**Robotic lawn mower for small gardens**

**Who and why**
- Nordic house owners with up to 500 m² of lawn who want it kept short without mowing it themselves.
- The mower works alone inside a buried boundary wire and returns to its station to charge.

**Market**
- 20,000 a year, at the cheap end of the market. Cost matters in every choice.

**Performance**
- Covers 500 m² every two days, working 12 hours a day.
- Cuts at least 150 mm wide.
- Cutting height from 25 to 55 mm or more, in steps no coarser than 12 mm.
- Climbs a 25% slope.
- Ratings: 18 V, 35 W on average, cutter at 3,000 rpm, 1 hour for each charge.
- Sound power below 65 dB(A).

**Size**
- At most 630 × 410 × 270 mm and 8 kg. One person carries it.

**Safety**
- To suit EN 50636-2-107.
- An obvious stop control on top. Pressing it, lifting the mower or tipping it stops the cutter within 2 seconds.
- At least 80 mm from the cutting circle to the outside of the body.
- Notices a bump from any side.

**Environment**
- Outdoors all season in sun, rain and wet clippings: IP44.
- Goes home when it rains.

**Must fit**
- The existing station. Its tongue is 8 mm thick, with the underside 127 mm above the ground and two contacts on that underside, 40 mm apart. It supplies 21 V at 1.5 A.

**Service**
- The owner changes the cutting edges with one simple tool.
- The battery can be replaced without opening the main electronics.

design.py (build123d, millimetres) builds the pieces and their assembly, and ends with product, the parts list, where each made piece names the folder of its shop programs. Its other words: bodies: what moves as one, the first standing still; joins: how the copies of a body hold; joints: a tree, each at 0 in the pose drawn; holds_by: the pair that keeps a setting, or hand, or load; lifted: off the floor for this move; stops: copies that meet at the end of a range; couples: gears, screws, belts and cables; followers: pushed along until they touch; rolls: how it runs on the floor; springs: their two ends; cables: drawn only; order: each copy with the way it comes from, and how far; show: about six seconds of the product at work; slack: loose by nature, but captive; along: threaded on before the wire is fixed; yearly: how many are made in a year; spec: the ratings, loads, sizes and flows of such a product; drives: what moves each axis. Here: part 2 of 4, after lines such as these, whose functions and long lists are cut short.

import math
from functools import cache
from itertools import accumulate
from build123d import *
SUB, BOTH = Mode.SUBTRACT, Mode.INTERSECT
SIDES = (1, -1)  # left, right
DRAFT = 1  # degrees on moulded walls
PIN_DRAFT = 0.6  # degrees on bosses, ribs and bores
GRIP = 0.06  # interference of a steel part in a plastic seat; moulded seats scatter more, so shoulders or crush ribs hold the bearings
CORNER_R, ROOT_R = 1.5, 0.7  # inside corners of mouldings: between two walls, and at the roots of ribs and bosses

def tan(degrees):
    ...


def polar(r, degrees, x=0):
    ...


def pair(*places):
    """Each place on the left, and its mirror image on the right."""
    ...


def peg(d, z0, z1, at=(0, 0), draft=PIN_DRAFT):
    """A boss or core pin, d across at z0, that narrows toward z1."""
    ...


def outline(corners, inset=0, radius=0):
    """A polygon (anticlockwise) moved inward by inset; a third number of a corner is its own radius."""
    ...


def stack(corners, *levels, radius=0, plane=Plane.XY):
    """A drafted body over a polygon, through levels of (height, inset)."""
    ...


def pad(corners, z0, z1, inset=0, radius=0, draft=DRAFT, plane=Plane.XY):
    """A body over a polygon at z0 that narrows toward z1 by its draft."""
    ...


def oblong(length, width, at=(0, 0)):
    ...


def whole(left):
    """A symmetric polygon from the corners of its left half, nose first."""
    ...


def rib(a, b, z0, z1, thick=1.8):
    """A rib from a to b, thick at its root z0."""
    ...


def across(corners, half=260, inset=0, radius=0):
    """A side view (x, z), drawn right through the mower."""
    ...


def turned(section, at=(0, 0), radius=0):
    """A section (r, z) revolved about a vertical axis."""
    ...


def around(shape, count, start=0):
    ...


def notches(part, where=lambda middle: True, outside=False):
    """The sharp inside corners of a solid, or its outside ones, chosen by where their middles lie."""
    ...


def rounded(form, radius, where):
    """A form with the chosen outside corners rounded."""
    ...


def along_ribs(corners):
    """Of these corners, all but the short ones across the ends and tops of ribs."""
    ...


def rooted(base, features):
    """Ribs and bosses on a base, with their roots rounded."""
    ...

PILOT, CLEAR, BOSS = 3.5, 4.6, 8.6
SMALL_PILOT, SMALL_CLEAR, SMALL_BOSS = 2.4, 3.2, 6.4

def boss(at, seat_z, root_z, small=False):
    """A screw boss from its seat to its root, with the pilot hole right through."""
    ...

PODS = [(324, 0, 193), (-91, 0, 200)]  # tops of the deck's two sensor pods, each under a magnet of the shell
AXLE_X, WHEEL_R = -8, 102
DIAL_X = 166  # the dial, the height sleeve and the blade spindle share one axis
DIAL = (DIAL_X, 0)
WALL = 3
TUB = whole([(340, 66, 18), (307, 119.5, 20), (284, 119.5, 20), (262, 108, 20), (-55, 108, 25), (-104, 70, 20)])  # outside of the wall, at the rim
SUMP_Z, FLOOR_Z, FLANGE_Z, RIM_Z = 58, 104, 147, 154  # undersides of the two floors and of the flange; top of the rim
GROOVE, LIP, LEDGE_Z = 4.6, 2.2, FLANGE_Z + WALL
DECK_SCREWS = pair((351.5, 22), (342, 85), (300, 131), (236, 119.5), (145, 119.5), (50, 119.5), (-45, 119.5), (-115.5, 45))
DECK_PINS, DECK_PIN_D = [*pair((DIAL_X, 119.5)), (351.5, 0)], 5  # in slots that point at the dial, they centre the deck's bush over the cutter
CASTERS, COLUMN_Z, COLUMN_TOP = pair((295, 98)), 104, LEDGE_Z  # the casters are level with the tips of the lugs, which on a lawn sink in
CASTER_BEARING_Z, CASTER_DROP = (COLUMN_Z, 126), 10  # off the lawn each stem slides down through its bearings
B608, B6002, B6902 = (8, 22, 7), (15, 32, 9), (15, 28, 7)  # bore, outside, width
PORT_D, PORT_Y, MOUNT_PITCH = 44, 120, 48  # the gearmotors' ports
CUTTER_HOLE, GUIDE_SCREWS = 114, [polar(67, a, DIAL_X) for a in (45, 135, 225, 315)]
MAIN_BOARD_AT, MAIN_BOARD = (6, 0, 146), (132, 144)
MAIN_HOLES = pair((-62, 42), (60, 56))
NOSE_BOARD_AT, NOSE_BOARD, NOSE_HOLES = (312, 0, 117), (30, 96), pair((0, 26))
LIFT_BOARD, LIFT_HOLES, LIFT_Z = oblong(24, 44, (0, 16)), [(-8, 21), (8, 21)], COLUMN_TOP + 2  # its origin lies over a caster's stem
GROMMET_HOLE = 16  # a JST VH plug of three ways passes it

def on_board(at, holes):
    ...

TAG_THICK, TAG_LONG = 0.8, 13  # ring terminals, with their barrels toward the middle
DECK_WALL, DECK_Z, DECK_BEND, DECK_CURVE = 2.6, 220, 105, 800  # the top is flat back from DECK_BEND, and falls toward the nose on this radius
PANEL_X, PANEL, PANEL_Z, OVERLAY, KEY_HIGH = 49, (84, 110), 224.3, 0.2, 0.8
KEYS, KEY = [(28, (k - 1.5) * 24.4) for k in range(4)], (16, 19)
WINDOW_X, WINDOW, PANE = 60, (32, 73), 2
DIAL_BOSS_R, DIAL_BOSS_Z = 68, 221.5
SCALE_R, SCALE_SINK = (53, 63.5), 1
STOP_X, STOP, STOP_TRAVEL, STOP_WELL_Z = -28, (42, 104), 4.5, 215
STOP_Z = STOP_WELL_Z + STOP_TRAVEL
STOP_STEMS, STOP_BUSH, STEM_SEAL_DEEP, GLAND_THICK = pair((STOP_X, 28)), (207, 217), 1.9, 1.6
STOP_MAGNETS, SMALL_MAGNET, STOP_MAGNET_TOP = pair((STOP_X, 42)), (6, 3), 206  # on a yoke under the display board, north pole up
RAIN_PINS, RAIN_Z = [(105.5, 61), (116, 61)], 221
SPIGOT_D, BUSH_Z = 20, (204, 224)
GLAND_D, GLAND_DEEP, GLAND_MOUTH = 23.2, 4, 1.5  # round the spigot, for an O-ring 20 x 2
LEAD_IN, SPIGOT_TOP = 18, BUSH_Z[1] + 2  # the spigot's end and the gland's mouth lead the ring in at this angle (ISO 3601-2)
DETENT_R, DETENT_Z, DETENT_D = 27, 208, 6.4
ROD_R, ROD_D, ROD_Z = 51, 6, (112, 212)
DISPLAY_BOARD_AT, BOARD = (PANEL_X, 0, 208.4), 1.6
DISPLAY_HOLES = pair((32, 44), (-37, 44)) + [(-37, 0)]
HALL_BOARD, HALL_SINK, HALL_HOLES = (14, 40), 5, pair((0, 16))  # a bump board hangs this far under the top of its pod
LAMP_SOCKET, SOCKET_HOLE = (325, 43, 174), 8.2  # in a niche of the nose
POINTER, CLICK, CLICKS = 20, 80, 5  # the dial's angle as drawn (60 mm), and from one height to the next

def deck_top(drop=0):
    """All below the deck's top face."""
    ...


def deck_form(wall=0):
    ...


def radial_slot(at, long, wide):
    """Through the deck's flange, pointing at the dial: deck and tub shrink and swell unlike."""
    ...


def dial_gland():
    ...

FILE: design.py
def make_control_deck():
    under = DIAL_BOSS_Z - DECK_WALL
    hall_screws = [(p, pod[2]) for pod in PODS for p in on_board(pod, HALL_HOLES)]
    with BuildPart() as deck:
        add(deck_form() & peg(1000, RIM_Z, 260, draft=0))
        add(pad(TUB, RIM_Z, RIM_Z + WALL, -GROOVE - LIP - 1))
        fillet(notches(deck.part, lambda p: p.Z > STOP_WELL_Z - 0.1 and p.X < DIAL_X), ROOT_R)  # the low steps of panel, dial and the button's well
        fillet(notches(deck.part, lambda p: p.X > 0 or p.Z < RIM_Z + WALL + 0.1), DECK_WALL / 2)
        add(rounded(deck_form(DECK_WALL), DECK_WALL / 2, lambda p: p.Z > RIM_Z), mode=SUB)
        add([peg(13, RIM_Z, RIM_Z + WALL, p, DRAFT) for p in DECK_SCREWS + DECK_PINS])
        add(pad(oblong(21, 11, ((RAIN_PINS[0][0] + RAIN_PINS[1][0]) / 2, RAIN_PINS[0][1])), DECK_Z - 1, RAIN_Z, radius=5.4))
        apron = pad(whole([(299, 32, 14), (277, 57, 20), (222, 60)]), 230, 170, draft=10, inset=-6).cut(peg(2 * 83, 230, 170, DIAL, -10))
        add(apron.cut(deck_top(0.8)), mode=SUB)  # the shallow pan ahead of the dial
        rods, detent = pair((DIAL_X, ROD_R)), polar(DETENT_R, POINTER, DIAL_X)
        bosses = [peg(SPIGOT_D + 8.4, under + 1, BUSH_Z[0], DIAL), peg(DETENT_D + 4.4, under + 1, DETENT_Z - 2, detent), *(peg(ROD_D + 5.3, under + 1, ROD_Z[1] - 10, p) for p in rods)]
        ribs = [rib(polar(12, a, DIAL_X), polar(71, a, DIAL_X), under + 1, 210) for a in (60, 120, 180, 240, 300)]
        add(rooted(peg(145, under, under + 1, DIAL, 0), bosses + ribs) & deck_form(1.6))
        add([peg(14.6, STOP_WELL_Z - 1, STOP_BUSH[0], p) for p in STOP_STEMS])
        fillet(notches(deck.part, lambda p: p.Z < STOP_WELL_Z - 1 and abs(p.X - STOP_X) < 10), ROOT_R)
        add([peg(ROD_D + 0.5, ROD_Z[1] - 10, under, p) for p in rods], mode=SUB)
        add([boss(p, DISPLAY_BOARD_AT[2] + BOARD, 230, True) & deck_form(1.6) for p in on_board(DISPLAY_BOARD_AT, DISPLAY_HOLES)])
        add([peg(SMALL_BOSS + 0.2, top - 1, z, p) for p, top in hall_screws for z in (top - HALL_SINK, top + 5.3)])
        add([peg(SMALL_PILOT, top - HALL_SINK, top + 3.6, p) for p, top in hall_screws] + [peg(SOCKET_HOLE, LAMP_SOCKET[2], LAMP_SOCKET[2] - DECK_WALL, LAMP_SOCKET, 0)], mode=SUB)
        add([peg(SPIGOT_D + 8.4, under + 1, BUSH_Z[1], DIAL), peg(DETENT_D + 4.4, under + 1, BUSH_Z[1], detent)])
        add([peg(14.6, STOP_WELL_Z - 1, STOP_BUSH[1], p) for p in STOP_STEMS] + [peg(7, DECK_Z - 1, 213, p) for p in RAIN_PINS])
        add(Pos(DIAL_X, 0) * lug(POINTER + 180 + 20, DIAL_BOSS_Z + 5, BUSH_Z[1] - 0.3, under + 1))
        holes = [turned([(SCALE_R[0] - 0.15, DIAL_BOSS_Z - SCALE_SINK), (SCALE_R[1] + 0.4, DIAL_BOSS_Z - SCALE_SINK), (SCALE_R[1] + 0.4, 225), (SCALE_R[0] - 0.15, 225)], DIAL)]
        holes += [peg(SPIGOT_D + 0.7, BUSH_Z[0], BUSH_Z[1], DIAL), dial_gland(), peg(DETENT_D + 0.1, BUSH_Z[1], DETENT_Z, detent)]
        holes += [peg(SPIGOT_D + 0.4 + 2 * CORNER_R, BUSH_Z[0], BUSH_Z[0] + CORNER_R, DIAL, 45)]  # clears the spigot's root
        holes += [peg(d, STOP_BUSH[1], z, p) for p in STOP_STEMS for d, z in ((8.7, STOP_BUSH[0]), (10.65, STOP_BUSH[1] - STEM_SEAL_DEEP))]  # guides, and seats of O-rings 8 x 1.5
        holes += [peg(3.1, RAIN_Z, 212, p, 0) for p in RAIN_PINS]
        holes += [pad(oblong(*KEY, p), 230, 215, -0.4, 4) for p in KEYS] + [pad(oblong(*WINDOW, (WINDOW_X, 0)), 230, 215, 1.5, 4)]
        holes += [pad(oblong(*WINDOW, (WINDOW_X, 0)), 225, PANEL_Z - 1.2, -PANE - 0.2, 4)]  # rebate of the pane
        holes += [pad(oblong(3, 9, (WINDOW_X + WINDOW[0] / 2 + PANE, 0)), 225, PANEL_Z - 1.2)]  # room for its gate mark
        holes += [radial_slot(p, 6.6, 5) for p in DECK_SCREWS] + [radial_slot(p, DECK_PIN_D + 2.4, DECK_PIN_D + 0.2) for p in DECK_PINS]
        add(holes, mode=SUB)
    return deck.part


def lug(angle, tip_z, web_z, root_z):
    """An end stop of the dial, 20 degrees wide at its tip, with a web to the hub beside it."""
    block = pad([polar(14.8, -10), polar(21, -10), polar(21, 10), polar(14.8, 10)], tip_z, root_z, draft=-PIN_DRAFT)
    return block.fuse(pad(oblong(3.4, 4.4, (14.3, 0)), web_z, root_z, draft=-PIN_DRAFT)).rotate(Axis.Z, angle)


# Size, place and corner radius of the overlay and of its window. The film is stuck down all round, and is the keys' rain seal.
OVERLAY_CUTS = [((PANEL[0] - 3, PANEL[1] - 3), (0, 0), 10.5), ((WINDOW[0] + 0.4, WINDOW[1] + 0.4), (WINDOW_X - PANEL_X, 0), 4.2)]


def make_key_overlay():
    with BuildPart() as overlay:
        with BuildSketch():
            for k, (size, at, radius) in enumerate(OVERLAY_CUTS):
                with Locations(at):
                    RectangleRounded(*size, radius, mode=SUB if k else Mode.ADD)
        extrude(amount=OVERLAY)
    return overlay.part


KEY_R = 4


def make_key_top():
    with BuildPart() as top:
        with BuildSketch():
            RectangleRounded(*KEY, KEY_R)
        extrude(amount=KEY_HIGH)
    return top.part


def make_display_window():
    """z = 0 lies in the deck's rebate."""
    with BuildPart() as pane:
        add(pad(oblong(*WINDOW), 0, 1.15, -PANE, 4))
        add(pad(oblong(*WINDOW), 0, 1.6, 0, 4))
    return pane.part


SWITCH_HIGH, SWITCH_GAP, KEY_MAT = 5, 0.2, (21, 96)
MAT_HIGH = PANEL_Z - DECK_WALL - DISPLAY_BOARD_AT[2] - BOARD


def key_rooms():
    return [pad(oblong(*KEY_MAT), 0, MAT_HIGH - 0.7, 1.6, 3), *(pad(oblong(*KEY, (0, y)), MAT_HIGH - 2, MAT_HIGH + 1, 2.2, KEY_R) for _, y in KEYS)]


def make_keypad():
    """z = 0 is the display board's face. The mat stands on it unsqueezed, and leads each key's push from the overlay to its switch."""
    with BuildPart() as keypad:
        add(pad(oblong(*KEY_MAT), 0, MAT_HIGH, radius=3))
        add([pad(oblong(*KEY, (0, y)), MAT_HIGH - 0.5, MAT_HIGH + DECK_WALL, 0.6, KEY_R) for _, y in KEYS])
        add(key_rooms(), mode=SUB)
        add([peg(4, MAT_HIGH + 1.5, SWITCH_HIGH + SWITCH_GAP, (0, y)) for _, y in KEYS])
    return keypad.part


RAIN_PIN = [(0, -12), (1.3, -12), (1.5, -11.4), (1.5, 0), (2.7, 0), (2.7, 0.8), (2.1, 1.8), (1, 2.4), (0, 2.5)]


def make_rain_pin():
    with BuildPart() as pin:
        add(turned(RAIN_PIN))
    return pin.part


STOP_TOP, STOP_WALL = 234, 2.4


def stop_form(wall=0):
    return stack(oblong(*STOP), (STOP_Z - wall, wall), (STOP_TOP - 5 - 0.5 * wall, wall + 0.7), (STOP_TOP - wall, 0.4 * wall + 5.5), radius=STOP[0] / 2 - 0.1)


def make_stop_button():
    with BuildPart() as button:
        add(stop_form())
        add(stop_form(STOP_WALL), mode=SUB)
        fillet(notches(button.part), CORNER_R)
        add([peg(8.4, STOP_TOP - 1, STOP_BUSH[0], (0, y)) for _, y in STOP_STEMS])
        fillet(notches(button.part), 0.6)  # inside the springs' end coils
        add([peg(PILOT, STOP_BUSH[0], STOP_TOP - STOP_WALL, (0, y)) for _, y in STOP_STEMS], mode=SUB)
    return button.part


YOKE, YOKE_Z = (14, 96), STOP_BUSH[0] - WALL


def make_stop_yoke():
    """Screwed under both stems: the button's upper stop. Pressing takes its magnets away from the Hall switches."""
    d, high = SMALL_MAGNET
    seat = STOP_MAGNET_TOP - high
    with BuildPart() as yoke:
        add(pad(oblong(*YOKE), STOP_BUSH[0], YOKE_Z, radius=6.5))
        add([peg(d + 4, YOKE_Z + 1, seat - 2, (0, y)) for _, y in STOP_MAGNETS])
        add([peg(d + 0.15, STOP_BUSH[0], seat, (0, y)) for _, y in STOP_MAGNETS] + [peg(CLEAR, STOP_BUSH[0], YOKE_Z, (0, y), 0) for _, y in STOP_STEMS], mode=SUB)
    return yoke.part


def make_scale_ring():
    with BuildPart() as ring:
        with BuildSketch():
            Circle(SCALE_R[1])
            Circle(SCALE_R[0], mode=SUB)
        extrude(amount=SCALE_SINK + 0.5)
        with BuildSketch(Plane.XY.offset(SCALE_SINK + 0.5)):
            with PolarLocations(sum(SCALE_R) / 2, CLICKS, POINTER, CLICK * CLICKS):
                Rectangle(6, 1.2)
        extrude(amount=-0.3, mode=SUB)  # a tick at each height
    return ring.part


DIAL_Z, DIAL_TOP, DIAL_R, FLUTES = 222, 242, 36, 20
STUB, STUB_FLAT, STUB_Z = 11, 4.2, 234  # the sleeve's driving end
DIAL_HUB_Z = SPIGOT_TOP + 0.1
LABEL_R, LABEL_CUT, LABEL_PLAY = 24, 18, 0.2
NOTCH_Z, NOTCH, RAMP = 228, 1.5, 33  # the detent track, the depth of its notches and their slope


def dial_room():
    """The hollow under the dial, from its skirt inward: past the detent track, a ring that backs the lug, a ring whose nose shuts the O-ring in its gland, and the hub."""
    roof, spigot, nose = DIAL_TOP - 2.7, SPIGOT_D / 2, BUSH_Z[1] - GLAND_MOUTH
    section = [(0, DIAL_Z - 1), (DIAL_R - 3.5, DIAL_Z - 1), (DIAL_R - 4.4, roof - 3, CORNER_R), (DIAL_R - 6.5, roof, ROOT_R)]
    for inner, outer, foot in ((DETENT_R - 1.2, DETENT_R + 1.2, NOTCH_Z), (17, 19, DIAL_BOSS_Z + 5.7)):
        section += [(outer + 0.15, roof, ROOT_R), (outer, foot), (inner, foot), (inner - 0.15, roof, ROOT_R)]
    section += [(spigot + 3.15, roof, ROOT_R), (spigot + 3, BUSH_Z[1]), (GLAND_D / 2 + 0.2, BUSH_Z[1]), (GLAND_D / 2 - 0.25, nose), (spigot + 0.45, nose), (spigot + 0.3, roof, ROOT_R)]
    return turned(section + [(STUB / 2 + 2.5, roof, ROOT_R), (STUB / 2 + 2.35, DIAL_HUB_Z), (0, DIAL_HUB_Z)])


def stub(play, z0, z1):
    """Round, with one flat: the dial goes on one way only."""
    return peg(STUB + 2 * play, z0, z1) & pad(oblong(2 * STUB, 2 * STUB, (STUB_FLAT + play - STUB, 0)), z0, z1, draft=PIN_DRAFT)


def label_face():
    return Face(Wire.make_circle(LABEL_R)) & Face(outline(oblong(60, 60, (LABEL_CUT - 30, 0))))


def make_height_dial():
    """The pointer lies toward +x."""
    with BuildPart() as dial:
        add(turned([(0, DIAL_Z), (DIAL_R, DIAL_Z), (DIAL_R - 1, DIAL_TOP - 5), (30, DIAL_TOP), (0, DIAL_TOP)]))
        add(around(stack(oblong(4, 5.4, (DIAL_R + 0.9, 0)), (DIAL_Z + 2.5, 0), (DIAL_TOP, -1.2), radius=1.2), FLUTES, 9), mode=SUB)
        add(turned([(DIAL_R - 2, DIAL_Z), (DIAL_R + 2, DIAL_Z), (DIAL_R + 1.9, DIAL_Z + 1.4), (DIAL_R - 2, DIAL_Z + 3)]))
        add(dial_room(), mode=SUB)
        notch = Solid.extrude(Face(Plane.YZ.offset(DETENT_R - 3) * outline([(-2 * NOTCH / tan(RAMP), NOTCH_Z - NOTCH), (2 * NOTCH / tan(RAMP), NOTCH_Z - NOTCH), (0, NOTCH_Z + NOTCH)])), (6, 0, 0))
        add([notch.rotate(Axis.Z, -k * CLICK) for k in range(CLICKS)], mode=SUB)
        add(lug(180 + 40, DIAL_Z + 1, BUSH_Z[1] + 0.3, DIAL_TOP - 2))
        add(peg(3.6, DIAL_TOP, DIAL_Z + 4.5, polar(17.8, 180 + 40)), mode=SUB)  # its core, under the label
        add([stub(0.15, DIAL_HUB_Z, STUB_Z), peg(CLEAR, STUB_Z, DIAL_TOP, draft=0), peg(9.4, DIAL_TOP, STUB_Z + 3)], mode=SUB)
        add(Solid.extrude(Pos(0, 0, DIAL_TOP - OVERLAY) * label_face(), (0, 0, 1)), mode=SUB)
        add(pad([(28, 0), (20, 5), (20, -5)], DIAL_TOP - 0.5, DIAL_TOP + 0.5))
    return dial.part


def make_dial_label():
    with BuildPart() as label:
        with BuildSketch():
            Circle(LABEL_R - LABEL_PLAY)
            split(bisect_by=Plane.YZ.offset(LABEL_CUT - LABEL_PLAY), keep=Keep.BOTTOM)
        extrude(amount=OVERLAY)
    return label.part


PLUNGER_D, PLUNGER_LONG, PLUNGER_FLAT = 6, 12, 2.4  # the flat takes the gate mark, and lets air out of the pocket
PLUNGER_TIP = NOTCH_Z + NOTCH - 1.5 * (math.hypot(1, tan(RAMP)) - 1)  # its R1.5 nose lies in a notch


def make_detent_plunger():
    """z = 0 is the tip; the spring bears on its foot."""
    with BuildPart() as plunger:
        add(peg(PLUNGER_D, -PLUNGER_LONG, -3.4) & pad(oblong(8, 8, (PLUNGER_FLAT - 4, 0)), -PLUNGER_LONG, -3.4, draft=PIN_DRAFT))
        add(peg(3, -3.4, -1.5, draft=0))
        with Locations((0, 0, -1.5)):
            Sphere(1.5)
        add(peg(2.4, -PLUNGER_LONG, -5), mode=SUB)
    return plunger.part


def coil(outer, wire, length):
    with BuildPart() as spring:
        with BuildSketch():
            Circle(outer / 2)
            Circle(outer / 2 - wire, mode=SUB)
        extrude(amount=length)
    return spring.part


DETENT_SPRING = dict(outer=5.6, wire=0.7, length=PLUNGER_TIP - PLUNGER_LONG - DETENT_Z)
STOP_SEAT_Z = STOP_BUSH[1] + GLAND_THICK
STOP_SPRING = dict(outer=11.5, wire=0.9, length=STOP_TOP - STOP_WALL - STOP_SEAT_Z)


def make_detent_spring():
    return coil(**DETENT_SPRING)


def make_stop_spring():
    return coil(**STOP_SPRING)


# ---------------------------------------------------------------- circuit boards, bare
DISPLAY_OUTLINE = oblong(128, 100, (-26, 0))  # it reaches under the stop button
STEM_WAYS = [(x - PANEL_X, y, 17) for x, y in STOP_STEMS]  # place and diameter of the openings for the button's stems


def bare_board(corners, holes, openings=()):
    with BuildPart() as board:
        with BuildSketch():
            add(Face(outline(corners, 0, 2)))
            with Locations(holes):
                Circle(SMALL_CLEAR / 2, mode=SUB)
            for x, y, d in openings:
                with Locations((x, y)):
                    Circle(d / 2, mode=SUB)
        extrude(amount=BOARD)
    return board.part


def make_main_board():
    power_plugs = [(ways, at, angle) for series, ways, at, angle, _ in PLUGS.values() if series == "VH"]
    pins = [(Pos(at) * Rot(0, 0, angle) * Pos((k - (ways - 1) / 2) * SERIES["VH"][0], 0.55)).position for ways, at, angle in power_plugs for k in range(ways)]
    return bare_board(oblong(*MAIN_BOARD), MAIN_HOLES, [(p.X, p.Y, 1.7) for p in pins])  # JST VH


def make_display_board():
    return bare_board(DISPLAY_OUTLINE, DISPLAY_HOLES, STEM_WAYS)


def make_boundary_board():
    return bare_board(oblong(*NOSE_BOARD), NOSE_HOLES)


def make_bump_board():
    return bare_board(oblong(*HALL_BOARD), HALL_HOLES)


def make_lift_board():
    return bare_board(LIFT_BOARD, LIFT_HOLES)


# ---------------------------------------------------------------- drive wheels: z runs outward along the axle from the mower's middle
GEAR_D, GEAR_LONG, CAN_LONG, ENCODER_LONG = 36, 39.5, 50, 10  # planetary gear motor
GEAR_BOSS, GEAR_PCD, SHAFT_D, SHAFT_FLAT, SHAFT_LONG = 22, 28, 8, 7, 20
GEAR_HOLES = [polar(GEAR_PCD / 2, a) for a in (45, 135, 225, 315)]
MOUNT, MOUNT_THICK, CAP_THICK = 62, 4, 3.4
GEAR_Y, BEARINGS_Y = 110, (118, 133)  # the gearbox's face; a 6002 and a 6902 carry the wheel, and the gearbox only turns it
CAP_Y, SEAL_Y, CAP_END, CAP_PILOT = PORT_Y + MOUNT_THICK, 141, 150, 38
AXLE_Y, BEARINGS_END = BEARINGS_Y[0], BEARINGS_Y[1] + B6902[2]
PORT_RING = (46, 2)  # O-ring
HUB_Y, HUB_D, HUB_FLANGE, HUB_END, HUB_AF = 151, 28, 2, 161, 19
AXLE_D, HUB_SEAT, HUB_FLAT, AXLE_END, AXLE_COLLAR = 12, 10, 4.1, 173, 18
BORE_LEAD, BORE_PLAY, BORE_END, CHIP_ROOM = 0.3, 0.08, GEAR_Y + SHAFT_LONG + 0.5, (6, 16)  # the broached D bore, and the drilled room beyond it
AXLE = [(SHAFT_D / 2 + BORE_LEAD, AXLE_Y), (7, AXLE_Y), (B6002[0] / 2, AXLE_Y + 0.5), (B6002[0] / 2, AXLE_Y + B6002[2]), (AXLE_COLLAR / 2, AXLE_Y + B6002[2]), (AXLE_COLLAR / 2, BEARINGS_Y[1]),
        (B6902[0] / 2, BEARINGS_Y[1]), (B6902[0] / 2, BEARINGS_END - 0.5), (7, BEARINGS_END), (AXLE_D / 2, BEARINGS_END), (AXLE_D / 2, HUB_Y - 0.5), (5.7, HUB_Y), (HUB_SEAT / 2, HUB_Y),
        (HUB_SEAT / 2, HUB_END - 1), (4.5, HUB_END - 0.5), (3.1, HUB_END - 0.5), (3.1, HUB_END + 1.5), (4, HUB_END + 1.5), (4, AXLE_END - 0.8), (3.2, AXLE_END), (0, AXLE_END),
        (0, BORE_END + CHIP_ROOM[1] + 1.1), (CHIP_ROOM[0] / 2, BORE_END + CHIP_ROOM[1]), (CHIP_ROOM[0] / 2, AXLE_Y + SHAFT_D / 2 + BORE_LEAD - CHIP_ROOM[0] / 2)]
WHEEL_Y, DISC_Y = (127, 171), HUB_Y + HUB_FLANGE
FLOOR_Y = DISC_Y + WALL  # the floor of the spokes' windows
RIM_R, TREAD_R, RING_R = 88, 93, (75, 82)
LUGS, SPOKES, SPOKE_ANGLES = 20, 5, {1: 52, -1: 40}
COVER_SCREW_R, CAP_R, CAP_TOP = 66, 17, 176
COLLAR_Y, CAP_BEAD_Y, CAP_LIP_Y = 145.5, FLOOR_Y + 1.2, FLOOR_Y + 2


def ring_groove(z):
    bore, cord = PORT_RING
    return turned([(bore / 2 - 0.4, z - 1), (bore / 2 + cord + 0.5, z - 1), (bore / 2 + cord + 0.35, z + 0.75 * cord), (bore / 2 - 0.25, z + 0.75 * cord)])


def make_motor_mount():
    floor = GEAR_Y + MOUNT_THICK
    with BuildPart() as mount:
        add(pad(oblong(MOUNT, MOUNT), PORT_Y, CAP_Y, radius=7))
        add(peg(PORT_D, PORT_Y, GEAR_Y))  # a cup that is its pilot in the tub's port
        add(peg(CAP_PILOT + 0.2, CAP_Y, floor), mode=SUB)
        add(around(pad(oblong(2.2, 5, (15.3, 0)), floor, AXLE_Y - 0.3, radius=0.6), 4))  # fingers behind the inner bearing's outer ring
        add([ring_groove(PORT_Y), peg(GEAR_BOSS + 0.2, GEAR_Y, floor)], mode=SUB)
        add([peg(3.4, GEAR_Y, floor, p, 0) for p in GEAR_HOLES] + [peg(CLEAR, PORT_Y, CAP_Y, p, 0) for p in oblong(MOUNT_PITCH, MOUNT_PITCH)], mode=SUB)
    return mount.part


def cap_section():
    """The inside of the bearing cap, in steps: the seats of the 6002, the 6902 and the 12 x 22 x 7 seal."""
    big, small, step = (B6002[1] - GRIP) / 2, (B6902[1] - GRIP) / 2, AXLE_Y + B6002[2] + 0.3
    return [(big + 0.5, AXLE_Y), (big, AXLE_Y + 1.6), (big, step), (small + 0.7, step), (small + 0.5, BEARINGS_Y[1] - 0.5), (small, BEARINGS_Y[1]), (small, BEARINGS_END),
            (12, BEARINGS_END), (11, SEAL_Y), (11, SEAL_Y + 7.3), (7, SEAL_Y + 7.3), (7, CAP_END)]


def make_bearing_cap():
    with BuildPart() as cap:
        add(pad(oblong(MOUNT, MOUNT), CAP_Y, CAP_Y + CAP_THICK, radius=7))
        add(peg(CAP_PILOT, CAP_Y, AXLE_Y))
        add(turned([(0, CAP_Y), (19.2, CAP_Y), (19.1, CAP_Y + 5), (17.4, CAP_Y + 7), (17, SEAL_Y + 1), (14.2, SEAL_Y + 3), (14, CAP_END), (0, CAP_END)]))
        add(around(Solid.extrude(Face(Plane.XZ.offset(-1) * outline([(16.5, CAP_Y + 3), (29, CAP_Y + 3), (16.5, SEAL_Y)])), (0, -2, 0)) & rib((15, 0), (31, 0), CAP_Y, SEAL_Y, 2), 4))
        add([turned([(0, AXLE_Y), *cap_section(), (0, CAP_END)]), ring_groove(CAP_Y)], mode=SUB)
        add([peg(CLEAR, CAP_Y, CAP_Y + CAP_THICK, p, 0) for p in oblong(MOUNT_PITCH, MOUNT_PITCH)], mode=SUB)
    return cap.part


def make_wheel_axle():
    with BuildPart() as axle:
        add(turned(AXLE))
        with Locations((HUB_FLAT, 0, HUB_Y)):
            Box(5, AXLE_D, HUB_END - HUB_Y, align=(Align.MIN, Align.CENTER, Align.MIN), mode=SUB)  # the flat that drives the hub
        add(d_shape(SHAFT_D + BORE_PLAY, SHAFT_FLAT - SHAFT_D / 2 + BORE_PLAY / 4, AXLE_Y, BORE_END), mode=SUB)  # slides onto the gearbox's D shaft
    return axle.part


def hexagon(flats):
    return [polar(flats / math.sqrt(3), 60 * k) for k in range(6)]


def d_shape(d, flat, z0, z1):
    """A round of d with one flat toward +x, that far from its axis."""
    return peg(d, z0, z1, draft=0) & pad(oblong(2 * d, 2 * d, (flat - d, 0)), z0, z1, draft=0)


def hub_hexagon(z0, z1):
    return pad(hexagon(HUB_AF), z0, z1, radius=1.5, draft=0)


def hub_bore(z0, z1):
    return d_shape(HUB_SEAT + 0.1, HUB_FLAT + 0.05, z0, z1)


def make_wheel_hub():
    with BuildPart() as hub:
        add([peg(HUB_D, HUB_Y, DISC_Y, draft=0), hub_hexagon(DISC_Y, HUB_END)])
        add(hub_bore(HUB_Y, HUB_END), mode=SUB)
    return hub.part


def make_wheel_body():
    inner, outer = WHEEL_Y
    with BuildPart() as wheel:
        collar = [(15.2, DISC_Y, 1), (15.3, COLLAR_Y), (17.5, COLLAR_Y), (17.6, DISC_Y, CORNER_R)]  # it ties the ribs together
        rim_core = [(RING_R[0] + 3.6, DISC_Y, CORNER_R + WALL), (RING_R[0] + 3.8, outer - 5.6, CORNER_R), (RIM_R - 3.2, outer - 5.6, CORNER_R), (RIM_R - 2.8, inner + 8), (RIM_R - 2.6, inner)]
        add(turned([(0, DISC_Y), *collar, *rim_core, (RIM_R - 0.4, inner), (RIM_R, DISC_Y + 1), (RIM_R - 0.2, outer - 3), (RING_R[0] + 1, outer - 3), (RING_R[0] + 0.8, FLOOR_Y, CORNER_R),
                    (13.5, FLOOR_Y, 1.2), (13.4, HUB_END), (0, HUB_END)]))
        cap_room = across([(14, inner), (50, inner), (50, inner + 9), (14, COLLAR_Y + 3)], 5)
        face_room = turned([(0, DISC_Y + WALL / 2), (RING_R[0] + 2.2, DISC_Y + WALL / 2, WALL), (RING_R[0] + 2.2, outer), (0, outer)])
        add(around(rib((16.5, 0), (RIM_R - 2, 0), outer - 5, inner + 10, 2.6).cut(face_room, cap_room), 2 * SPOKES, 18))
        fillet(notches(wheel.part), ROOT_R)
        add(pad(hexagon(HUB_AF + 0.3), DISC_Y, HUB_END, radius=1.5, draft=PIN_DRAFT), mode=SUB)
        add(around(peg(SMALL_CLEAR, DISC_Y, FLOOR_Y, (COVER_SCREW_R, 0), 0), SPOKES), mode=SUB)
    return wheel.part


def make_tyre():
    inner, outer = WHEEL_Y
    middle = (inner + outer) / 2
    with BuildPart() as tyre:
        add(turned([(RIM_R - 0.4, inner), (TREAD_R - 0.4, inner), (TREAD_R, middle), (TREAD_R - 0.4, outer), (RING_R[1] + 0.45, outer), (RING_R[1] + 0.45, outer - 3), (RIM_R - 0.2, outer - 3), (RIM_R, DISC_Y + 1)]))
        for edge, start in ((outer, 180 / LUGS), (inner, 0)):  # two staggered rows of lugs
            way = math.copysign(1, edge - middle)
            blade = lambda z, root, tip, r: Pos(0, 0, z) * outline([(TREAD_R - 2, -root), (r, -tip), (r, tip), (TREAD_R - 2, root)])
            add(around(Solid.make_loft([blade(middle, 3.8, 2, WHEEL_R), blade(edge - 3 * way, 3.4, 1.7, WHEEL_R - 0.3), blade(edge, 3.3, 1.9, WHEEL_R - 2.5)], ruled=True), LUGS, start))
    return tyre.part


def make_wheel_ring():
    top = WHEEL_Y[1]
    with BuildPart() as ring:
        add(turned([(RING_R[0] - 1.5, top - 3), (RING_R[1], top - 3), (RING_R[1], top - 0.4), (RING_R[1] - 0.6, top + 0.2), (RING_R[0] + 0.1, top + 0.2), (RING_R[0] + 0.1, top - 1.6), (RING_R[0] - 1.5, top - 1.6)]))
    return ring.part


# One spoke along +x: the edge of the window beside it (its left side), and the pockets in its face.
SPOKE_EDGE = [(29, 8.5), (45, 8), (60, 4.8), (69.5, 15.5)]
SPOKE_POCKETS = [[(25, 0), (31, -5), (45, -4.4), (60, -1.4), (60, 1.4), (45, 4.4), (31, 5)], [(62.5, 0), (71, -9.5), (71, 9.5)]]
WINDOW_R, CORE_R = (65.5, 72), 70.5  # the windows' outer side, at the floor and at the face; the hollow behind the spokes


def between_spokes(wall=0):
    pitch = 360 / SPOKES
    turn = lambda p, a: tuple(Vector(*p).rotate(Axis.Z, a))[:2]
    corners = [*SPOKE_EDGE[:3], (85, 33), turn((85, -33), pitch), *(turn((x, -y), pitch) for x, y in SPOKE_EDGE[2::-1])]
    return stack(corners, (FLOOR_Y - 1, 2.4 - wall), (WHEEL_Y[1] + 1, -0.2 - wall))


def spoke_windows():
    window = between_spokes() & Solid.make_cone(*WINDOW_R, 17, Plane.XY.offset(FLOOR_Y - 1))
    return around(rounded(window, 1, lambda p: FLOOR_Y < p.Z < WHEEL_Y[1]), SPOKES)


def dish(drop=0, wall=0):
    """The wheel cover before its windows: it falls from the rim toward the hub."""
    top = WHEEL_Y[1]
    return turned([(CAP_R + 0.4 + wall, CAP_LIP_Y - 2 * wall), (CAP_R + 1.3 + wall, CAP_LIP_Y - 2 * wall), (CAP_R + 1.3 + wall, FLOOR_Y - wall), (72.6 - wall, FLOOR_Y - wall), (73 - wall, top - 1.6 - drop), (RING_R[0] - 0.4 - wall, top - 1.6 - drop),
                   (RING_R[0] - 0.4 - wall, top - drop), (58, top - 0.5 - drop), (40, top - 2 - drop), (CAP_R + 0.6 + wall, top - 7 - drop)])


def cover_core(wall=2.2):
    """The hollow of the spokes, and a groove behind the rim."""
    top = WHEEL_Y[1]
    room = turned([(CAP_R + 0.6 + wall, FLOOR_Y - 1), (CORE_R, FLOOR_Y - 1), (CORE_R - 0.15, top - 2.4 - wall), (58, top - 2.5 - wall), (40, top - 4 - wall), (CAP_R + 0.7 + wall, top - 8.4 - wall)])
    spokes = rounded(room.cut(*around(between_spokes(wall), SPOKES)), wall / 2, lambda p: p.Z > FLOOR_Y)
    return [spokes, turned([(WINDOW_R[0] + wall, FLOOR_Y - 1), (CORE_R - 0.1, FLOOR_Y - 1), (CORE_R - 0.2, FLOOR_Y + 6, 0.5)])]


def make_wheel_cover():
    top = WHEEL_Y[1]
    with BuildPart() as cover:
        add(dish())
        add(spoke_windows(), mode=SUB)
        pockets = [p for corners in SPOKE_POCKETS for p in around(pad(corners, top + 1, top - 11, draft=3), SPOKES)]
        floor = Pos(0, 0, -2) * dish()
        add([p.cut(floor) for p in pockets], mode=SUB)
        add(around(pad([polar(21, 24), polar(29.5, 21), polar(29.5, 51), polar(21, 48)], top, FLOOR_Y + 6.5, draft=8), SPOKES), mode=SUB)  # steps between the spokes' roots
        add(cover_core(), mode=SUB)
        add(around(boss((COVER_SCREW_R, 0), FLOOR_Y, top - 3.5, True), SPOKES))
    return cover.part


def make_centre_cap():
    with BuildPart() as cap:
        add(turned([(CAP_R - 2, FLOOR_Y), (CAP_R + 0.1, FLOOR_Y), (CAP_R + 0.8, CAP_BEAD_Y), (CAP_R + 0.8, CAP_BEAD_Y + 0.3), (CAP_R + 0.2, CAP_BEAD_Y + 0.9), (CAP_R, FLOOR_Y + 8), (CAP_R - 2.5, CAP_TOP, 2), (0, CAP_TOP),
                    (0, CAP_TOP - 2), (CAP_R - 4.2, CAP_TOP - 2), (CAP_R - 2.1, FLOOR_Y + 8)]))
    return cap.part


# ---------------------------------------------------------------- casters: z = 0 is the lawn, the swivel axis is z
CASTER_R, CASTER_HALF, TRAIL, PIN_D = 42, 27, 21, 6
COLUMN_CAP_R = 13.4
CASTER_ANGLES = (180, 0)
CHEEK, CHEEK_THICK, CROWN_Z = CASTER_HALF + 1, 4, 87
STEM_COLLAR, STEM_TOP, STEM_R = COLUMN_Z - 2.4, COLUMN_TOP - 1, (B608[0] - 0.04) / 2  # it slides in the inner rings of two bearings 608
CLIP_Z, CLIP_GROOVE = CASTER_BEARING_Z[1] + B608[2] + CASTER_DROP, (7.6, 0.9)  # circlip DIN 471 8
STEM_FOOT = CROWN_Z - 1.5  # its chamfered end stands out of the fork, so that the mould holds it and shuts on the plain shank

STEM = [(0, STEM_FOOT), (3.7, STEM_FOOT), (STEM_R, STEM_FOOT + 0.5), (STEM_R, STEM_COLLAR), (5.9, STEM_COLLAR), (5.9, COLUMN_Z), (STEM_R, COLUMN_Z),
        (STEM_R, CLIP_Z), (CLIP_GROOVE[0] / 2, CLIP_Z), (CLIP_GROOVE[0] / 2, CLIP_Z + CLIP_GROOVE[1]), (STEM_R, CLIP_Z + CLIP_GROOVE[1]), (STEM_R, STEM_TOP - 0.3), (3.7, STEM_TOP), (0, STEM_TOP)]
STEM_POCKET = (SMALL_MAGNET[0] + 0.1, SMALL_MAGNET[1])  # the lift magnet, north pole up
PIN_END, PIN_GROOVE = CHEEK + CHEEK_THICK + 0.6, 0.75  # E-clip DIN 6799 5
PIN = [(0, -PIN_END - 2), (5, -PIN_END - 2), (5, -PIN_END), (2.95, -PIN_END), (2.95, PIN_END), (2.5, PIN_END), (2.5, PIN_END + PIN_GROOVE), (2.95, PIN_END + PIN_GROOVE), (2.95, PIN_END + 2.5), (2.5, PIN_END + 3), (0, PIN_END + 3)]


def caster_section(wall=0):
    return [(0, -wall), (CASTER_R - wall, -wall), (CASTER_R - 0.6 - wall, 8 - 0.2 * wall, 18), (CASTER_R - 8 - 0.8 * wall, 20.5 - 0.7 * wall, 18), (16, CASTER_HALF - 1 - wall), (0, CASTER_HALF - 1 - wall)]


def make_caster_wheel_half():
    """Two of them are welded at z = 0; the peg of each enters the socket of the other."""
    with BuildPart() as half:
        add(turned(caster_section()))
        add(turned(caster_section(2.6)), mode=SUB)
        add([peg(12.6, CASTER_HALF - 2, 0), peg(12.6, CASTER_HALF - 2, CASTER_HALF)])
        add([r & turned(caster_section(1.3)) for r in around(rib((5, 0), (CASTER_R, 0), CASTER_HALF, 2), 6, 30)])
        add([peg(d, CASTER_HALF, 0, (x, 0)) & turned(caster_section(1.3)) for d, x in ((4.6, 31), (6.8, -31))])
        add(peg(2.9, 0, -3, (31, 0)))
        add([peg(PIN_D + 1.4, 0, CASTER_HALF - 9), peg(PIN_D + 0.3, CASTER_HALF - 9, CASTER_HALF), peg(3.05, 0, 14, (-31, 0))], mode=SUB)
    return half.part


def fork_front(inset=0):
    """The fork seen from ahead (y, z): its cheeks spread downward by their draft."""
    low, out = CASTER_R - 14, CHEEK + CHEEK_THICK - inset
    return [(-out - 0.6, low), (out + 0.6, low), (out - 0.4, CROWN_Z - 13), (out - 14, CROWN_Z + CHEEK_THICK - inset, 8), (14 - out, CROWN_Z + CHEEK_THICK - inset, 8), (0.4 - out, CROWN_Z - 13)]


def fork_form(inset=0, half=60):
    return Solid.extrude(Face(Plane.YZ.offset(-half) * outline(fork_front(inset))), (2 * half, 0, 0))


FORK_SIDE = [(-TRAIL - 9, CASTER_R - 10, 8), (-TRAIL + 8, CASTER_R - 10, 8), (12, CROWN_Z - 13), (10.5, STEM_COLLAR), (-14, STEM_COLLAR), (-TRAIL - 8, CASTER_R + 12)]


def make_caster_fork():
    with BuildPart() as fork:
        add(fork_form())
        add(fork_form(CHEEK_THICK), mode=SUB)
        add(across(FORK_SIDE, 50), mode=BOTH)
        add(peg(15.6, CROWN_Z + 1, STEM_COLLAR))
        add([rib((-3, side * 5), (-3, side * 19), CROWN_Z + 1, CROWN_Z + 9, 2.4) for side in SIDES])
        add([turned(STEM), Plane.XZ * peg(PIN_D, -40, 40, (-TRAIL, CASTER_R), 0)], mode=SUB)
    return fork.part


def make_caster_stem():
    with BuildPart() as stem:
        add(turned(STEM))
        add(peg(STEM_POCKET[0], STEM_TOP, STEM_TOP - STEM_POCKET[1], draft=0), mode=SUB)
    return stem.part


def make_caster_pin():
    with BuildPart() as pin:
        add(turned(PIN))
    return pin.part


def make_column_cap():
    """z = 0 is the top of the caster's column, which it shuts against the wet; the lift board lies on it."""
    with BuildPart() as cap:
        add(turned([(9.5, -4), (11, -4), (11.55, -3), (11.6, 0), (COLUMN_CAP_R, 0), (COLUMN_CAP_R - 0.1, 2), (0, 2), (0, 0), (9.4, 0)]))
    return cap.part


# ---------------------------------------------------------------- cutter and height setting, drawn at 60 mm
CUT_D, BLADE_Z, LIFT = 170, 60, 40
LEAD, STARTS = LIFT * 360 / (CLICK * (CLICKS - 1)), 6
BLADE, BLADE_HOLE, BLADES = (35, 18, 0.6), 6.4, 3
BLADE_EYE, BLADE_BEVEL = 9, 20  # from the blade's heel to its hole; the edges' angle
PIVOT_R = round(math.sqrt((CUT_D / 2) ** 2 - (BLADE[1] / 2 - 1) ** 2) - BLADE[0] + BLADE_EYE, 1)
DISC_Z, DISC_R, DISC_TOP = BLADE_Z + 1.4, 68, 70
HUB_SCREWS = [polar(15, 60 + 120 * k) for k in range(3)]
SPINDLE_Z, HUB_FLANGE_Z = (67, 82), 77.5  # foot and top of the blade hub, and the top of its flange
BLADE_HUB = [(0, SPINDLE_Z[0]), (7.6, SPINDLE_Z[0]), (8, SPINDLE_Z[0] + 0.4), (8, DISC_TOP), (20, DISC_TOP), (20, HUB_FLANGE_Z), (9, HUB_FLANGE_Z), (9, SPINDLE_Z[1] - 0.5), (8.5, SPINDLE_Z[1]), (0, SPINDLE_Z[1])]
BLADE_SCREW = [(0, -2.4), (4.6, -2.4), (5, -2), (5, 0), (3, 0), (3, 1.4), (1.55, 1.4), (1.55, 2.8), (2, 2.8), (2, 8), (1.5, 8.4), (0, 8.4)]  # M4, with a relief under the shoulder
BLADE_SOCKET = (3, 2.2)  # across flats, deep
SHIELD_Z, CUP_Z, MOTOR_Z, CUP_TOP, CUP_R = 87.5, 90, 93.5, 178, 39
MOTOR_D, MOTOR_LONG, MOTOR_HOLES = 52, 40, [polar(19, a) for a in (45, 135, 225, 315)]
SPINDLE_D = 10  # the motor's shaft, which steps down to SHAFT_D at the blade hub
SPACER_D, SCREW_SEAL = 7, (10.8, 1.15)  # a spacer on each of the motor's screws, and the seat of an O-ring 7 x 1.5 round it
PLATE_D, PLATE_THICK, PLATE_HOLE, SEAL_WAY = 74, 2, 4.3, 28.6  # the plate backs the shield under the bellows' bead, and sheds the motor's heat in the disc's wind
BEAD_HIGH, BEAD_ROOM = 3, 2.3  # the bellows' beads, free and in their grooves
SKIRT_Z, SKIRT_SLOTS, SKIRT_SLOT, SLOT_PITCH = BLADE_Z - 4, 17, (7, 13), 7.5  # the shield ends under the blades; slots ahead let the grass in upright
SLOT_R, BRACE_R, BRACE_THICK = 2.4, 96, 3.8  # the slots' round ends, and a brace outside each tooth against stones and roots
BRACE_SIDE = [(70, 50), (100, 50), (100, 70), (82, 83), (70, 83)]
NUT_TOP, NUT_SCREWS = 196, [polar(44.5, a) for a in (30, 150, 210, 330)]
THREAD_R, THREAD_FLANK, THREAD_CREST, THREAD_PLAY = (27, 29), 30, 2.4, 0.25
SLEEVE_Z = (136, BUSH_Z[0] - 0.3)
GUIDE_Z, GUIDE_FLANGE, SOCKET_TOP = FLOOR_Z + WALL, 4.6, 128


def make_blade():
    """z = 0 is its underside; both long edges cut."""
    run = BLADE[2] / tan(BLADE_BEVEL)
    with BuildPart() as blade:
        with BuildSketch(Plane.YZ.offset(-BLADE_EYE)):
            Polygon((-BLADE[1] / 2, 0), (BLADE[1] / 2, 0), (BLADE[1] / 2 - run, BLADE[2]), (run - BLADE[1] / 2, BLADE[2]), align=None)
        extrude(amount=BLADE[0])
        Hole(BLADE_HOLE / 2, 2)
    return blade.part


def make_blade_screw():
    """z = 0 is the face of the head, on which the blade lies."""
    with BuildPart() as screw:
        add(turned(BLADE_SCREW))
        with BuildSketch(Plane.XY.offset(BLADE_SCREW[0][1])):
            RegularPolygon(BLADE_SOCKET[0] / 2, 6, major_radius=False)
        extrude(amount=BLADE_SOCKET[1], mode=SUB)
    return screw.part


def disc_section(wall):
    return [(0, 40), (DISC_R + 9, 40), (DISC_R + 9, DISC_Z + wall), (48, DISC_Z + wall), (26, DISC_TOP - WALL + wall), (0, DISC_TOP - WALL + wall)]


def make_blade_disc():
    with BuildPart() as disc:
        add(turned(disc_section(WALL)) & peg(2 * DISC_R, DISC_Z, DISC_TOP))
        add(turned(disc_section(0)), mode=SUB)
        add(around(peg(11, DISC_Z, DISC_Z + 8.5, (PIVOT_R, 0)), BLADES))
        add(around(rib((30, 0), (PIVOT_R - 4, 0), DISC_Z + 2, DISC_Z + 7).cut(turned(disc_section(1))), BLADES))
        add(around(peg(5, DISC_Z, DISC_Z + 9, (PIVOT_R, 0), 0), BLADES), mode=SUB)  # heat-set inserts M4
        add([peg(16.2, DISC_TOP - WALL, DISC_TOP, draft=0), *(peg(4.4, DISC_TOP - WALL, DISC_TOP, p, 0) for p in HUB_SCREWS)], mode=SUB)
    return disc.part


def make_blade_hub():
    with BuildPart() as hub:
        add(turned(BLADE_HUB))
        add([peg(4, DISC_TOP, HUB_FLANGE_Z, p, 0) for p in HUB_SCREWS] + [d_shape(SHAFT_D, SHAFT_FLAT - SHAFT_D / 2, *SPINDLE_Z)], mode=SUB)  # tapped M4; the motor's shaft
    return hub.part


def shield_section(wall):
    return [(0, 40), (91.4 + wall, 40), (90.3 + wall, 72 + 0.4 * wall, 3 + wall), (76 + 0.4 * wall, SHIELD_Z + wall, 3 + wall), (0, SHIELD_Z + wall)]


def skirt_slots():
    wide, high = SKIRT_SLOT
    slot = pad(oblong(14, wide, (91, 0)), SKIRT_Z, SKIRT_Z + high, draft=4)
    slot = slot.fillet(SLOT_R, slot.edges().group_by(Axis.Z)[-1].filter_by(Axis.X))
    return [slot.rotate(Axis.Z, (k - SKIRT_SLOTS // 2) * SLOT_PITCH) for k in range(SKIRT_SLOTS)]


def tooth_braces():
    brace = rib((BRACE_SIDE[0][0], 0), (BRACE_R, 0), SKIRT_Z, CUP_Z, BRACE_THICK) & across(BRACE_SIDE, 5)
    return [brace.rotate(Axis.Z, (k + 0.5 - SKIRT_SLOTS // 2) * SLOT_PITCH) for k in range(SKIRT_SLOTS - 1)]


def make_blade_shield():
    thick = CUP_Z - SHIELD_Z
    with BuildPart() as shield:
        add(turned(shield_section(thick)))
        add(tooth_braces())
        add([turned(shield_section(0)), peg(300, 30, SKIRT_Z, draft=0)], mode=SUB)
        add([r & turned(shield_section(1)) for r in around(rib((PLATE_D / 2 + 2, 0), (92, 0), CUP_Z, SHIELD_Z - 6, 1.6), 8, 22.5)])
        add(skirt_slots(), mode=SUB)
        fillet(along_ribs(notches(shield.part)), ROOT_R)
        keyway = pad(oblong(18, SPACER_D + 0.2, (13.6, 0)), SHIELD_Z, CUP_Z, radius=SPACER_D / 2, draft=0)  # round each spacer
        add(peg(SEAL_WAY, SHIELD_Z, CUP_Z, draft=0), mode=SUB)
        chamfer(shield.edges(Select.LAST).filter_by_position(Axis.Z, CUP_Z, CUP_Z), ROOT_R)  # clears the root of the cup's seal seat
        add(around(keyway, 4, 45), mode=SUB)
    return shield.part


def make_motor_plate():
    with BuildPart() as plate:
        with BuildSketch():
            Circle(PLATE_D / 2)
            Circle(SEAL_WAY / 2, mode=SUB)
            with Locations(MOTOR_HOLES):
                Circle(PLATE_HOLE / 2, mode=SUB)
        extrude(amount=PLATE_THICK)
    return plate.part


def make_motor_cup():
    groove = [(32, CUP_Z), (32.1, CUP_Z + BEAD_ROOM), (36.3, CUP_Z + BEAD_ROOM), (36.4, CUP_Z + 1.2), (CUP_R - 1, CUP_Z + 1.2)]  # for the bellows' lower bead
    with BuildPart() as cup:
        add(turned([(0, CUP_Z), *groove, (CUP_R, CUP_TOP - WALL, CORNER_R), (CUP_R + 2.5, CUP_TOP - WALL), (CUP_R + 2.5, CUP_TOP), (CUP_R - 2.8, CUP_TOP),
                    (CUP_R - 3.8, MOTOR_Z + 1.5, CORNER_R), (31.5, MOTOR_Z + 1.5), (30, MOTOR_Z, CORNER_R), (0, MOTOR_Z)]))
        add(peg(28.2, CUP_Z, MOTOR_Z - 10))  # seat of the 10 x 22 x 7 seal
        fillet(notches(cup.part, lambda p: p.Z < CUP_Z + 1), ROOT_R)
        add([peg(BOSS + 1, CUP_TOP - WALL, z, p) for p in NUT_SCREWS for z in (CUP_TOP, CUP_TOP - 13)])
        add([rib((x * 0.85, y * 0.85), (x, y), CUP_TOP - WALL, CUP_TOP - 13, 5) for x, y in NUT_SCREWS])
        add([peg(22, MOTOR_Z - 10, MOTOR_Z - 2.8, draft=0), peg(20.2, MOTOR_Z - 3, MOTOR_Z, draft=0)], mode=SUB)
        add([peg(SPACER_D + 0.2, CUP_Z, MOTOR_Z, p, 0) for p in MOTOR_HOLES] + [peg(PILOT, CUP_TOP, CUP_TOP - 14, p) for p in NUT_SCREWS], mode=SUB)
        add([cup_notch(), *(peg(SCREW_SEAL[0], MOTOR_Z, MOTOR_Z - SCREW_SEAL[1], p, 0) for p in MOTOR_HOLES)], mode=SUB)
    return cup.part


def cup_notch():
    """The motor lead's way out."""
    notch = stack(oblong(16, 12, (-CUP_R, 0)), (CUP_TOP - 17, 1.1), (CUP_TOP + 1, 0))
    return notch.fillet(CORNER_R, notch.edges().group_by(Axis.Z)[0].filter_by(Axis.X))


def bellows_bead(r, z):
    """From its outer foot over its crest to its inner foot."""
    return [(r + 3, z + 1.5), (r + 2.2, z + BEAD_HIGH), (r + 0.8, z + BEAD_HIGH), (r, z + 1.5)]


def make_bellows():
    """Folded, from its bead under the cup to its bead on the tub's floor."""
    outside = [(32.1, CUP_Z), (42, CUP_Z), (56, CUP_Z + 2), (56, CUP_Z + 3.2), (43, CUP_Z + 5.8), (56, CUP_Z + 8.4), (56, CUP_Z + 9.6), (43, CUP_Z + 12.2), (56, CUP_Z + 14.8), (56, GUIDE_Z), (61, GUIDE_Z)]
    inside = [(54.8, GUIDE_Z + 1.5), (54.8, CUP_Z + 15.8), (40.5, CUP_Z + 12.9), (40.5, CUP_Z + 11.5), (53, CUP_Z + 9), (40.5, CUP_Z + 6.5), (40.5, CUP_Z + 5.1), (53, CUP_Z + 2.7), (42, CUP_Z + 1.2), (35.3, CUP_Z + 1.2)]
    with BuildPart() as bellows:
        add(turned(outside + bellows_bead(58, GUIDE_Z) + inside + bellows_bead(32.1, CUP_Z)))
    return bellows.part


def make_guide_drum():
    top = GUIDE_Z + GUIDE_FLANGE
    groove = [(57.3, GUIDE_Z + 1.5), (57.4, GUIDE_Z + BEAD_ROOM), (61.5, GUIDE_Z + BEAD_ROOM), (61.6, GUIDE_Z)]  # for the bellows' upper bead
    hoop = [(61.8, top, 1), (61.6, top + 9), (59.6, top + 9), (59.4, top, 1.2)]  # it keeps the flange flat between its screws
    with BuildPart() as drum:
        add(turned([(CUP_R + 0.3, GUIDE_Z + 1.5), *groove, (64, GUIDE_Z), (63.9, top), *hoop, (CUP_R + 3.4, top, CORNER_R), (CUP_R + 3.2, 123), (CUP_R + 0.5, 123)]))
        add([peg(12, GUIDE_Z, top, (x - DIAL_X, y)).cut(peg(2 * 61.6, GUIDE_Z, GUIDE_Z + BEAD_ROOM, draft=1)) for x, y in GUIDE_SCREWS])
        add([peg(ROD_D + 6, top - 1, SOCKET_TOP, (0, side * ROD_R)) for side in SIDES])
        add(around(rib((CUP_R + 2, 0), (61, 0), top - 1, top + 7), 8, 22.5) + [rib((0, side * (CUP_R + 2)), (0, side * (ROD_R - 4)), top - 1, 122, 2.4) for side in SIDES])
        fillet(notches(drum.part, lambda p: p.Z > top - 0.1), ROOT_R)
        add([peg(ROD_D - GRIP, SOCKET_TOP, ROD_Z[0], (0, side * ROD_R), 0) for side in SIDES] + [peg(CLEAR, GUIDE_Z, top, (x - DIAL_X, y), 0) for x, y in GUIDE_SCREWS], mode=SUB)
    return drum.part


def helical(section, start, end, z):
    """A section (r, dz) carried from angle start to end along the right-hand lead; z is its height at angle 0."""
    count = max(round((end - start) / 12), 3)
    angles = [start + (end - start) * k / count for k in range(count + 1)]
    return Solid.make_loft([Wire.make_polygon([(*polar(r, a), z + dz + LEAD * a / 360) for r, dz in section]) for a in angles])


def tooth(crest_r, root_r, crest):
    half = crest / 2 + abs(root_r - crest_r) * tan(THREAD_FLANK)
    return [(crest_r, -crest / 2), (crest_r, crest / 2), (root_r, half), (root_r, -half)]


PITCH = LEAD / STARTS
NUT_MID, NUT_BORE, NUT_ARC = (CUP_TOP + NUT_TOP) / 2, THREAD_R[1] + 0.5, 50
NUT_CREST = PITCH - THREAD_CREST - 2 * (THREAD_R[1] - THREAD_R[0] - 0.4) * tan(THREAD_FLANK) - 2 * THREAD_PLAY


def make_height_sleeve():
    """A six-start thread, broken at two flats where the mould parts."""
    low, top = SLEEVE_Z
    root, crest = THREAD_R
    nose = 2.5  # length of the O-ring's lead-in
    turns = [helical(tooth(crest, root - 0.6, THREAD_CREST), a, a + 150, NUT_MID + PITCH * (k + 0.5)) for a in (15, 195) for k in range(-3 * STARTS, STARTS) if low < NUT_MID + PITCH * (k + 0.5) + LEAD * (a + 75) / 360 < top - 4]
    flats = Solid.extrude(Face(Pos(0, 0, low) * outline([(24.5, 0), (23.5, 40), (-23.5, 40), (-24.5, 0), (-23.5, -40), (23.5, -40)])), (0, 0, top - 3 - low))
    with BuildPart() as sleeve:
        add(peg(2 * root, top, low, draft=0.1))
        add([turn & flats for turn in turns])
        add(turned([(0, top), (SPIGOT_D / 2 + 0.2, top), (SPIGOT_D / 2, SPIGOT_TOP - nose, 1), (SPIGOT_D / 2 - nose * tan(LEAD_IN), SPIGOT_TOP, 0.5), (0, SPIGOT_TOP)]))
        fillet(notches(sleeve.part, lambda p: p.Z > top - 0.1), CORNER_R)
        add(stub(0, SPIGOT_TOP, STUB_Z).rotate(Axis.Z, POINTER))
        add([rounded(peg(2 * root - 5, low, top - WALL), CORNER_R, lambda p: p.Z > top - 2 * WALL), peg(SPIGOT_D - 5, top - WALL, SPIGOT_TOP - 2.6)], mode=SUB)
        add(peg(7, SPIGOT_TOP - 2, STUB_Z - 15.4))  # keeps the screw's hole blind, and the rain out
        add(peg(PILOT, STUB_Z, STUB_Z - 13.6), mode=SUB)
    return sleeve.part


def nut_threads():
    section = tooth(THREAD_R[0] + 0.4, NUT_BORE + 0.8, NUT_CREST)
    return around(helical(section, -NUT_ARC / 2, NUT_ARC / 2, NUT_MID), STARTS)


def make_lift_nut():
    with BuildPart() as nut:
        add(turned([(NUT_BORE, CUP_TOP), (CUP_R + 2.5, CUP_TOP), (CUP_R + 2.5, CUP_TOP + WALL), (NUT_BORE + 3, CUP_TOP + WALL, CORNER_R), (NUT_BORE + 2.8, NUT_TOP), (NUT_BORE + 0.25, NUT_TOP)]))
        add([peg(11, CUP_TOP, CUP_TOP + WALL, p) for p in NUT_SCREWS])
        for side in SIDES:  # eyes that run on the guide rods
            add([peg(ROD_D + 6, CUP_TOP, NUT_TOP + 4, (0, side * ROD_R)), pad(oblong(12, 14, (0, side * 44)), CUP_TOP, CUP_TOP + WALL), rib((0, side * (NUT_BORE + 2)), (0, side * (ROD_R - 4)), CUP_TOP + 1, NUT_TOP, 2.4)])
        fillet(notches(nut.part, lambda p: p.Z > CUP_TOP + WALL - 0.1), ROOT_R)
        add([turn & peg(80, CUP_TOP, NUT_TOP, draft=0) for turn in nut_threads()])
        add(peg(ROD_D + 0.15, CUP_TOP, NUT_TOP + 4, (0, ROD_R), -PIN_DRAFT), mode=SUB)
        add(pad(oblong(ROD_D + 0.15, ROD_D + 1.4, (0, -ROD_R)), CUP_TOP, NUT_TOP + 4, radius=ROD_D / 2, draft=-PIN_DRAFT), mode=SUB)  # one is a slot
        add([peg(CLEAR, CUP_TOP, CUP_TOP + WALL, p, 0) for p in NUT_SCREWS], mode=SUB)
    return nut.part


# ---------------------------------------------------------------- bought parts
def part_of(*sections):
    with BuildPart() as part:
        add([turned(section) for section in sections])
    return part.part


def sleeve(bore, outer, z0, z1):
    return [(bore / 2, z0), (outer / 2, z0), (outer / 2, z1), (bore / 2, z1)]


def make_tapping_screw(d, length):
    head, high = 1.9 * d, 0.83 * d
    with BuildPart() as screw:
        add(turned([(0, -length), (0.1 * d, -length), (d / 2, 0.8 * d - length), (d / 2, 0), (head / 2, 0), (head / 2, 0.58 * high), (0.62 * d, high), (0, high)]))
        with BuildSketch(Plane.XY.offset(high)):
            Rectangle(0.9 * d, 0.2 * d)
            Rectangle(0.2 * d, 0.9 * d)
        extrude(amount=-0.4 * d, mode=SUB)
    return screw.part


def make_socket_screw(d, length, head):
    """ISO 4762."""
    with BuildPart() as screw:
        add(turned([(0, -length), (0.39 * d, -length), (d / 2, 0.12 * d - length), (d / 2, 0), (head / 2, 0), (head / 2, 0.9 * d), (0.45 * head, d), (0, d)]))
        with BuildSketch(Plane.XY.offset(d)):
            RegularPolygon(0.39 * d, 6, major_radius=False)
        extrude(amount=-0.5 * d, mode=SUB)
    return screw.part


def make_lock_nut():
    with BuildPart() as nut:
        with BuildSketch():
            RegularPolygon(6.5, 6, major_radius=False)
        extrude(amount=6.8)
        add(turned([(0, 6.8), (6.1, 6.8), (5.2, 9.2), (0, 9.2)]))
        Hole(4, 20)
    return nut.part


def make_nut(d, flats, high):
    with BuildPart() as nut:
        with BuildSketch():
            RegularPolygon(flats / 2, 6, major_radius=False)
            Circle(d / 2, mode=SUB)
        extrude(amount=high)
    return nut.part


def make_e_clip(groove, outer):
    with BuildPart() as clip:
        with BuildSketch():
            Circle(outer / 2)
            Circle(groove / 2, mode=SUB)
            Rectangle(outer, 0.85 * groove, align=(Align.MIN, Align.CENTER), mode=SUB)
        extrude(amount=0.7)
    return clip.part


def make_circlip(groove=CLIP_GROOVE[0], thick=0.8, lug=3.2, back=1.5, hole=1.2, wide=2.4, gap=1.8):
    inner, eye = groove / 2, (gap + wide) / 2
    with BuildPart() as ring:
        with BuildSketch() as flat:
            with Locations((0, 0.2 * back)):
                Circle(inner + 0.8 * back)
            with Locations((-eye, -0.6 * inner), (eye, -0.6 * inner)):
                Rectangle(wide, inner + lug, align=(Align.CENTER, Align.MAX))
            Circle(inner + lug, mode=BOTH)
            Circle(inner, mode=SUB)
            Rectangle(gap, inner + 2 * lug, align=(Align.CENTER, Align.MAX), mode=SUB)
            fillet(flat.vertices(), 0.15 * back)
            with Locations([(side * eye, -math.sqrt((inner + lug - hole) ** 2 - eye**2)) for side in SIDES]):
                Circle(hole / 2, mode=SUB)
        extrude(amount=thick)
    return ring.part


def make_bearing_rings(bore, outer, width):
    race = bore + 0.32 * (outer - bore)
    return part_of(sleeve(bore, race, 0, width)), part_of(sleeve(race + 0.2, outer, 0, width))


def make_o_ring(bore, cord):
    with BuildPart() as ring:
        Torus((bore + cord) / 2, cord / 2)
    return ring.part


def make_shaft_seal(d, outer=22, width=7):
    """z = 0 is the side toward the grass."""
    r, room = d / 2, (outer - d) / 2
    case = [(0.93, 0), (1, 0.1), (1, 0.9), (0.93, 1), (0.76, 1), (0.72, 0.95), (0.72, 0.28)]
    lip = [(0.3, 0.28), (0.25, 0.42), (0.36, 0.6), (0.36, 0.88), (0.23, 0.95), (0, 0.72), (0.2, 0.28), (0, 0.1), (0, 0.04), (0.22, 0)]
    return part_of([(r + a * room, b * width) for a, b in case] + [(r + a * width, b * width) for a, b in lip])


def make_grommet():
    """z = 0 is the panel's outer face. It opens at a slit to take the lead, and closes as its barb snaps through; drawn shut."""
    r = GROMMET_HOLE / 2
    return part_of([(2.3, -WALL - 4), (r - 1, -WALL - 4), (r + 0.8, -WALL - 0.6), (r + 0.8, -WALL), (r, -WALL), (r, 0), (r + 2, 0), (r + 2, 1.5), (3.6, 2.5), (2.3, 2.5)])


def make_ring_terminal():
    """z = 0 is its face; the barrel lies toward +x."""
    with BuildPart() as tag:
        with BuildSketch():
            Circle(2.75)
            Rectangle(TAG_LONG, 3, align=(Align.MIN, Align.CENTER))
            Circle(SMALL_CLEAR / 2, mode=SUB)
        extrude(amount=TAG_THICK)
        add(Plane.YZ * peg(3.2, TAG_LONG - 5, TAG_LONG, (0, 1.6), 0))
    return tag.part


SOCKET_TAIL, SOCKET_HIGH = 10, 20


def make_lamp_socket():
    """z = 0 is its sealing flange; drawn with the lamp lead's plug in it"""
    return part_of([(0, -SOCKET_TAIL), (4, -SOCKET_TAIL), (4, 0), (6, 0), (6, 2), (4, 2), (4, 3), (5, 3), (5, 11), (4.2, 12), (4, SOCKET_HIGH - 3), (2.4, SOCKET_HIGH), (0, SOCKET_HIGH)])
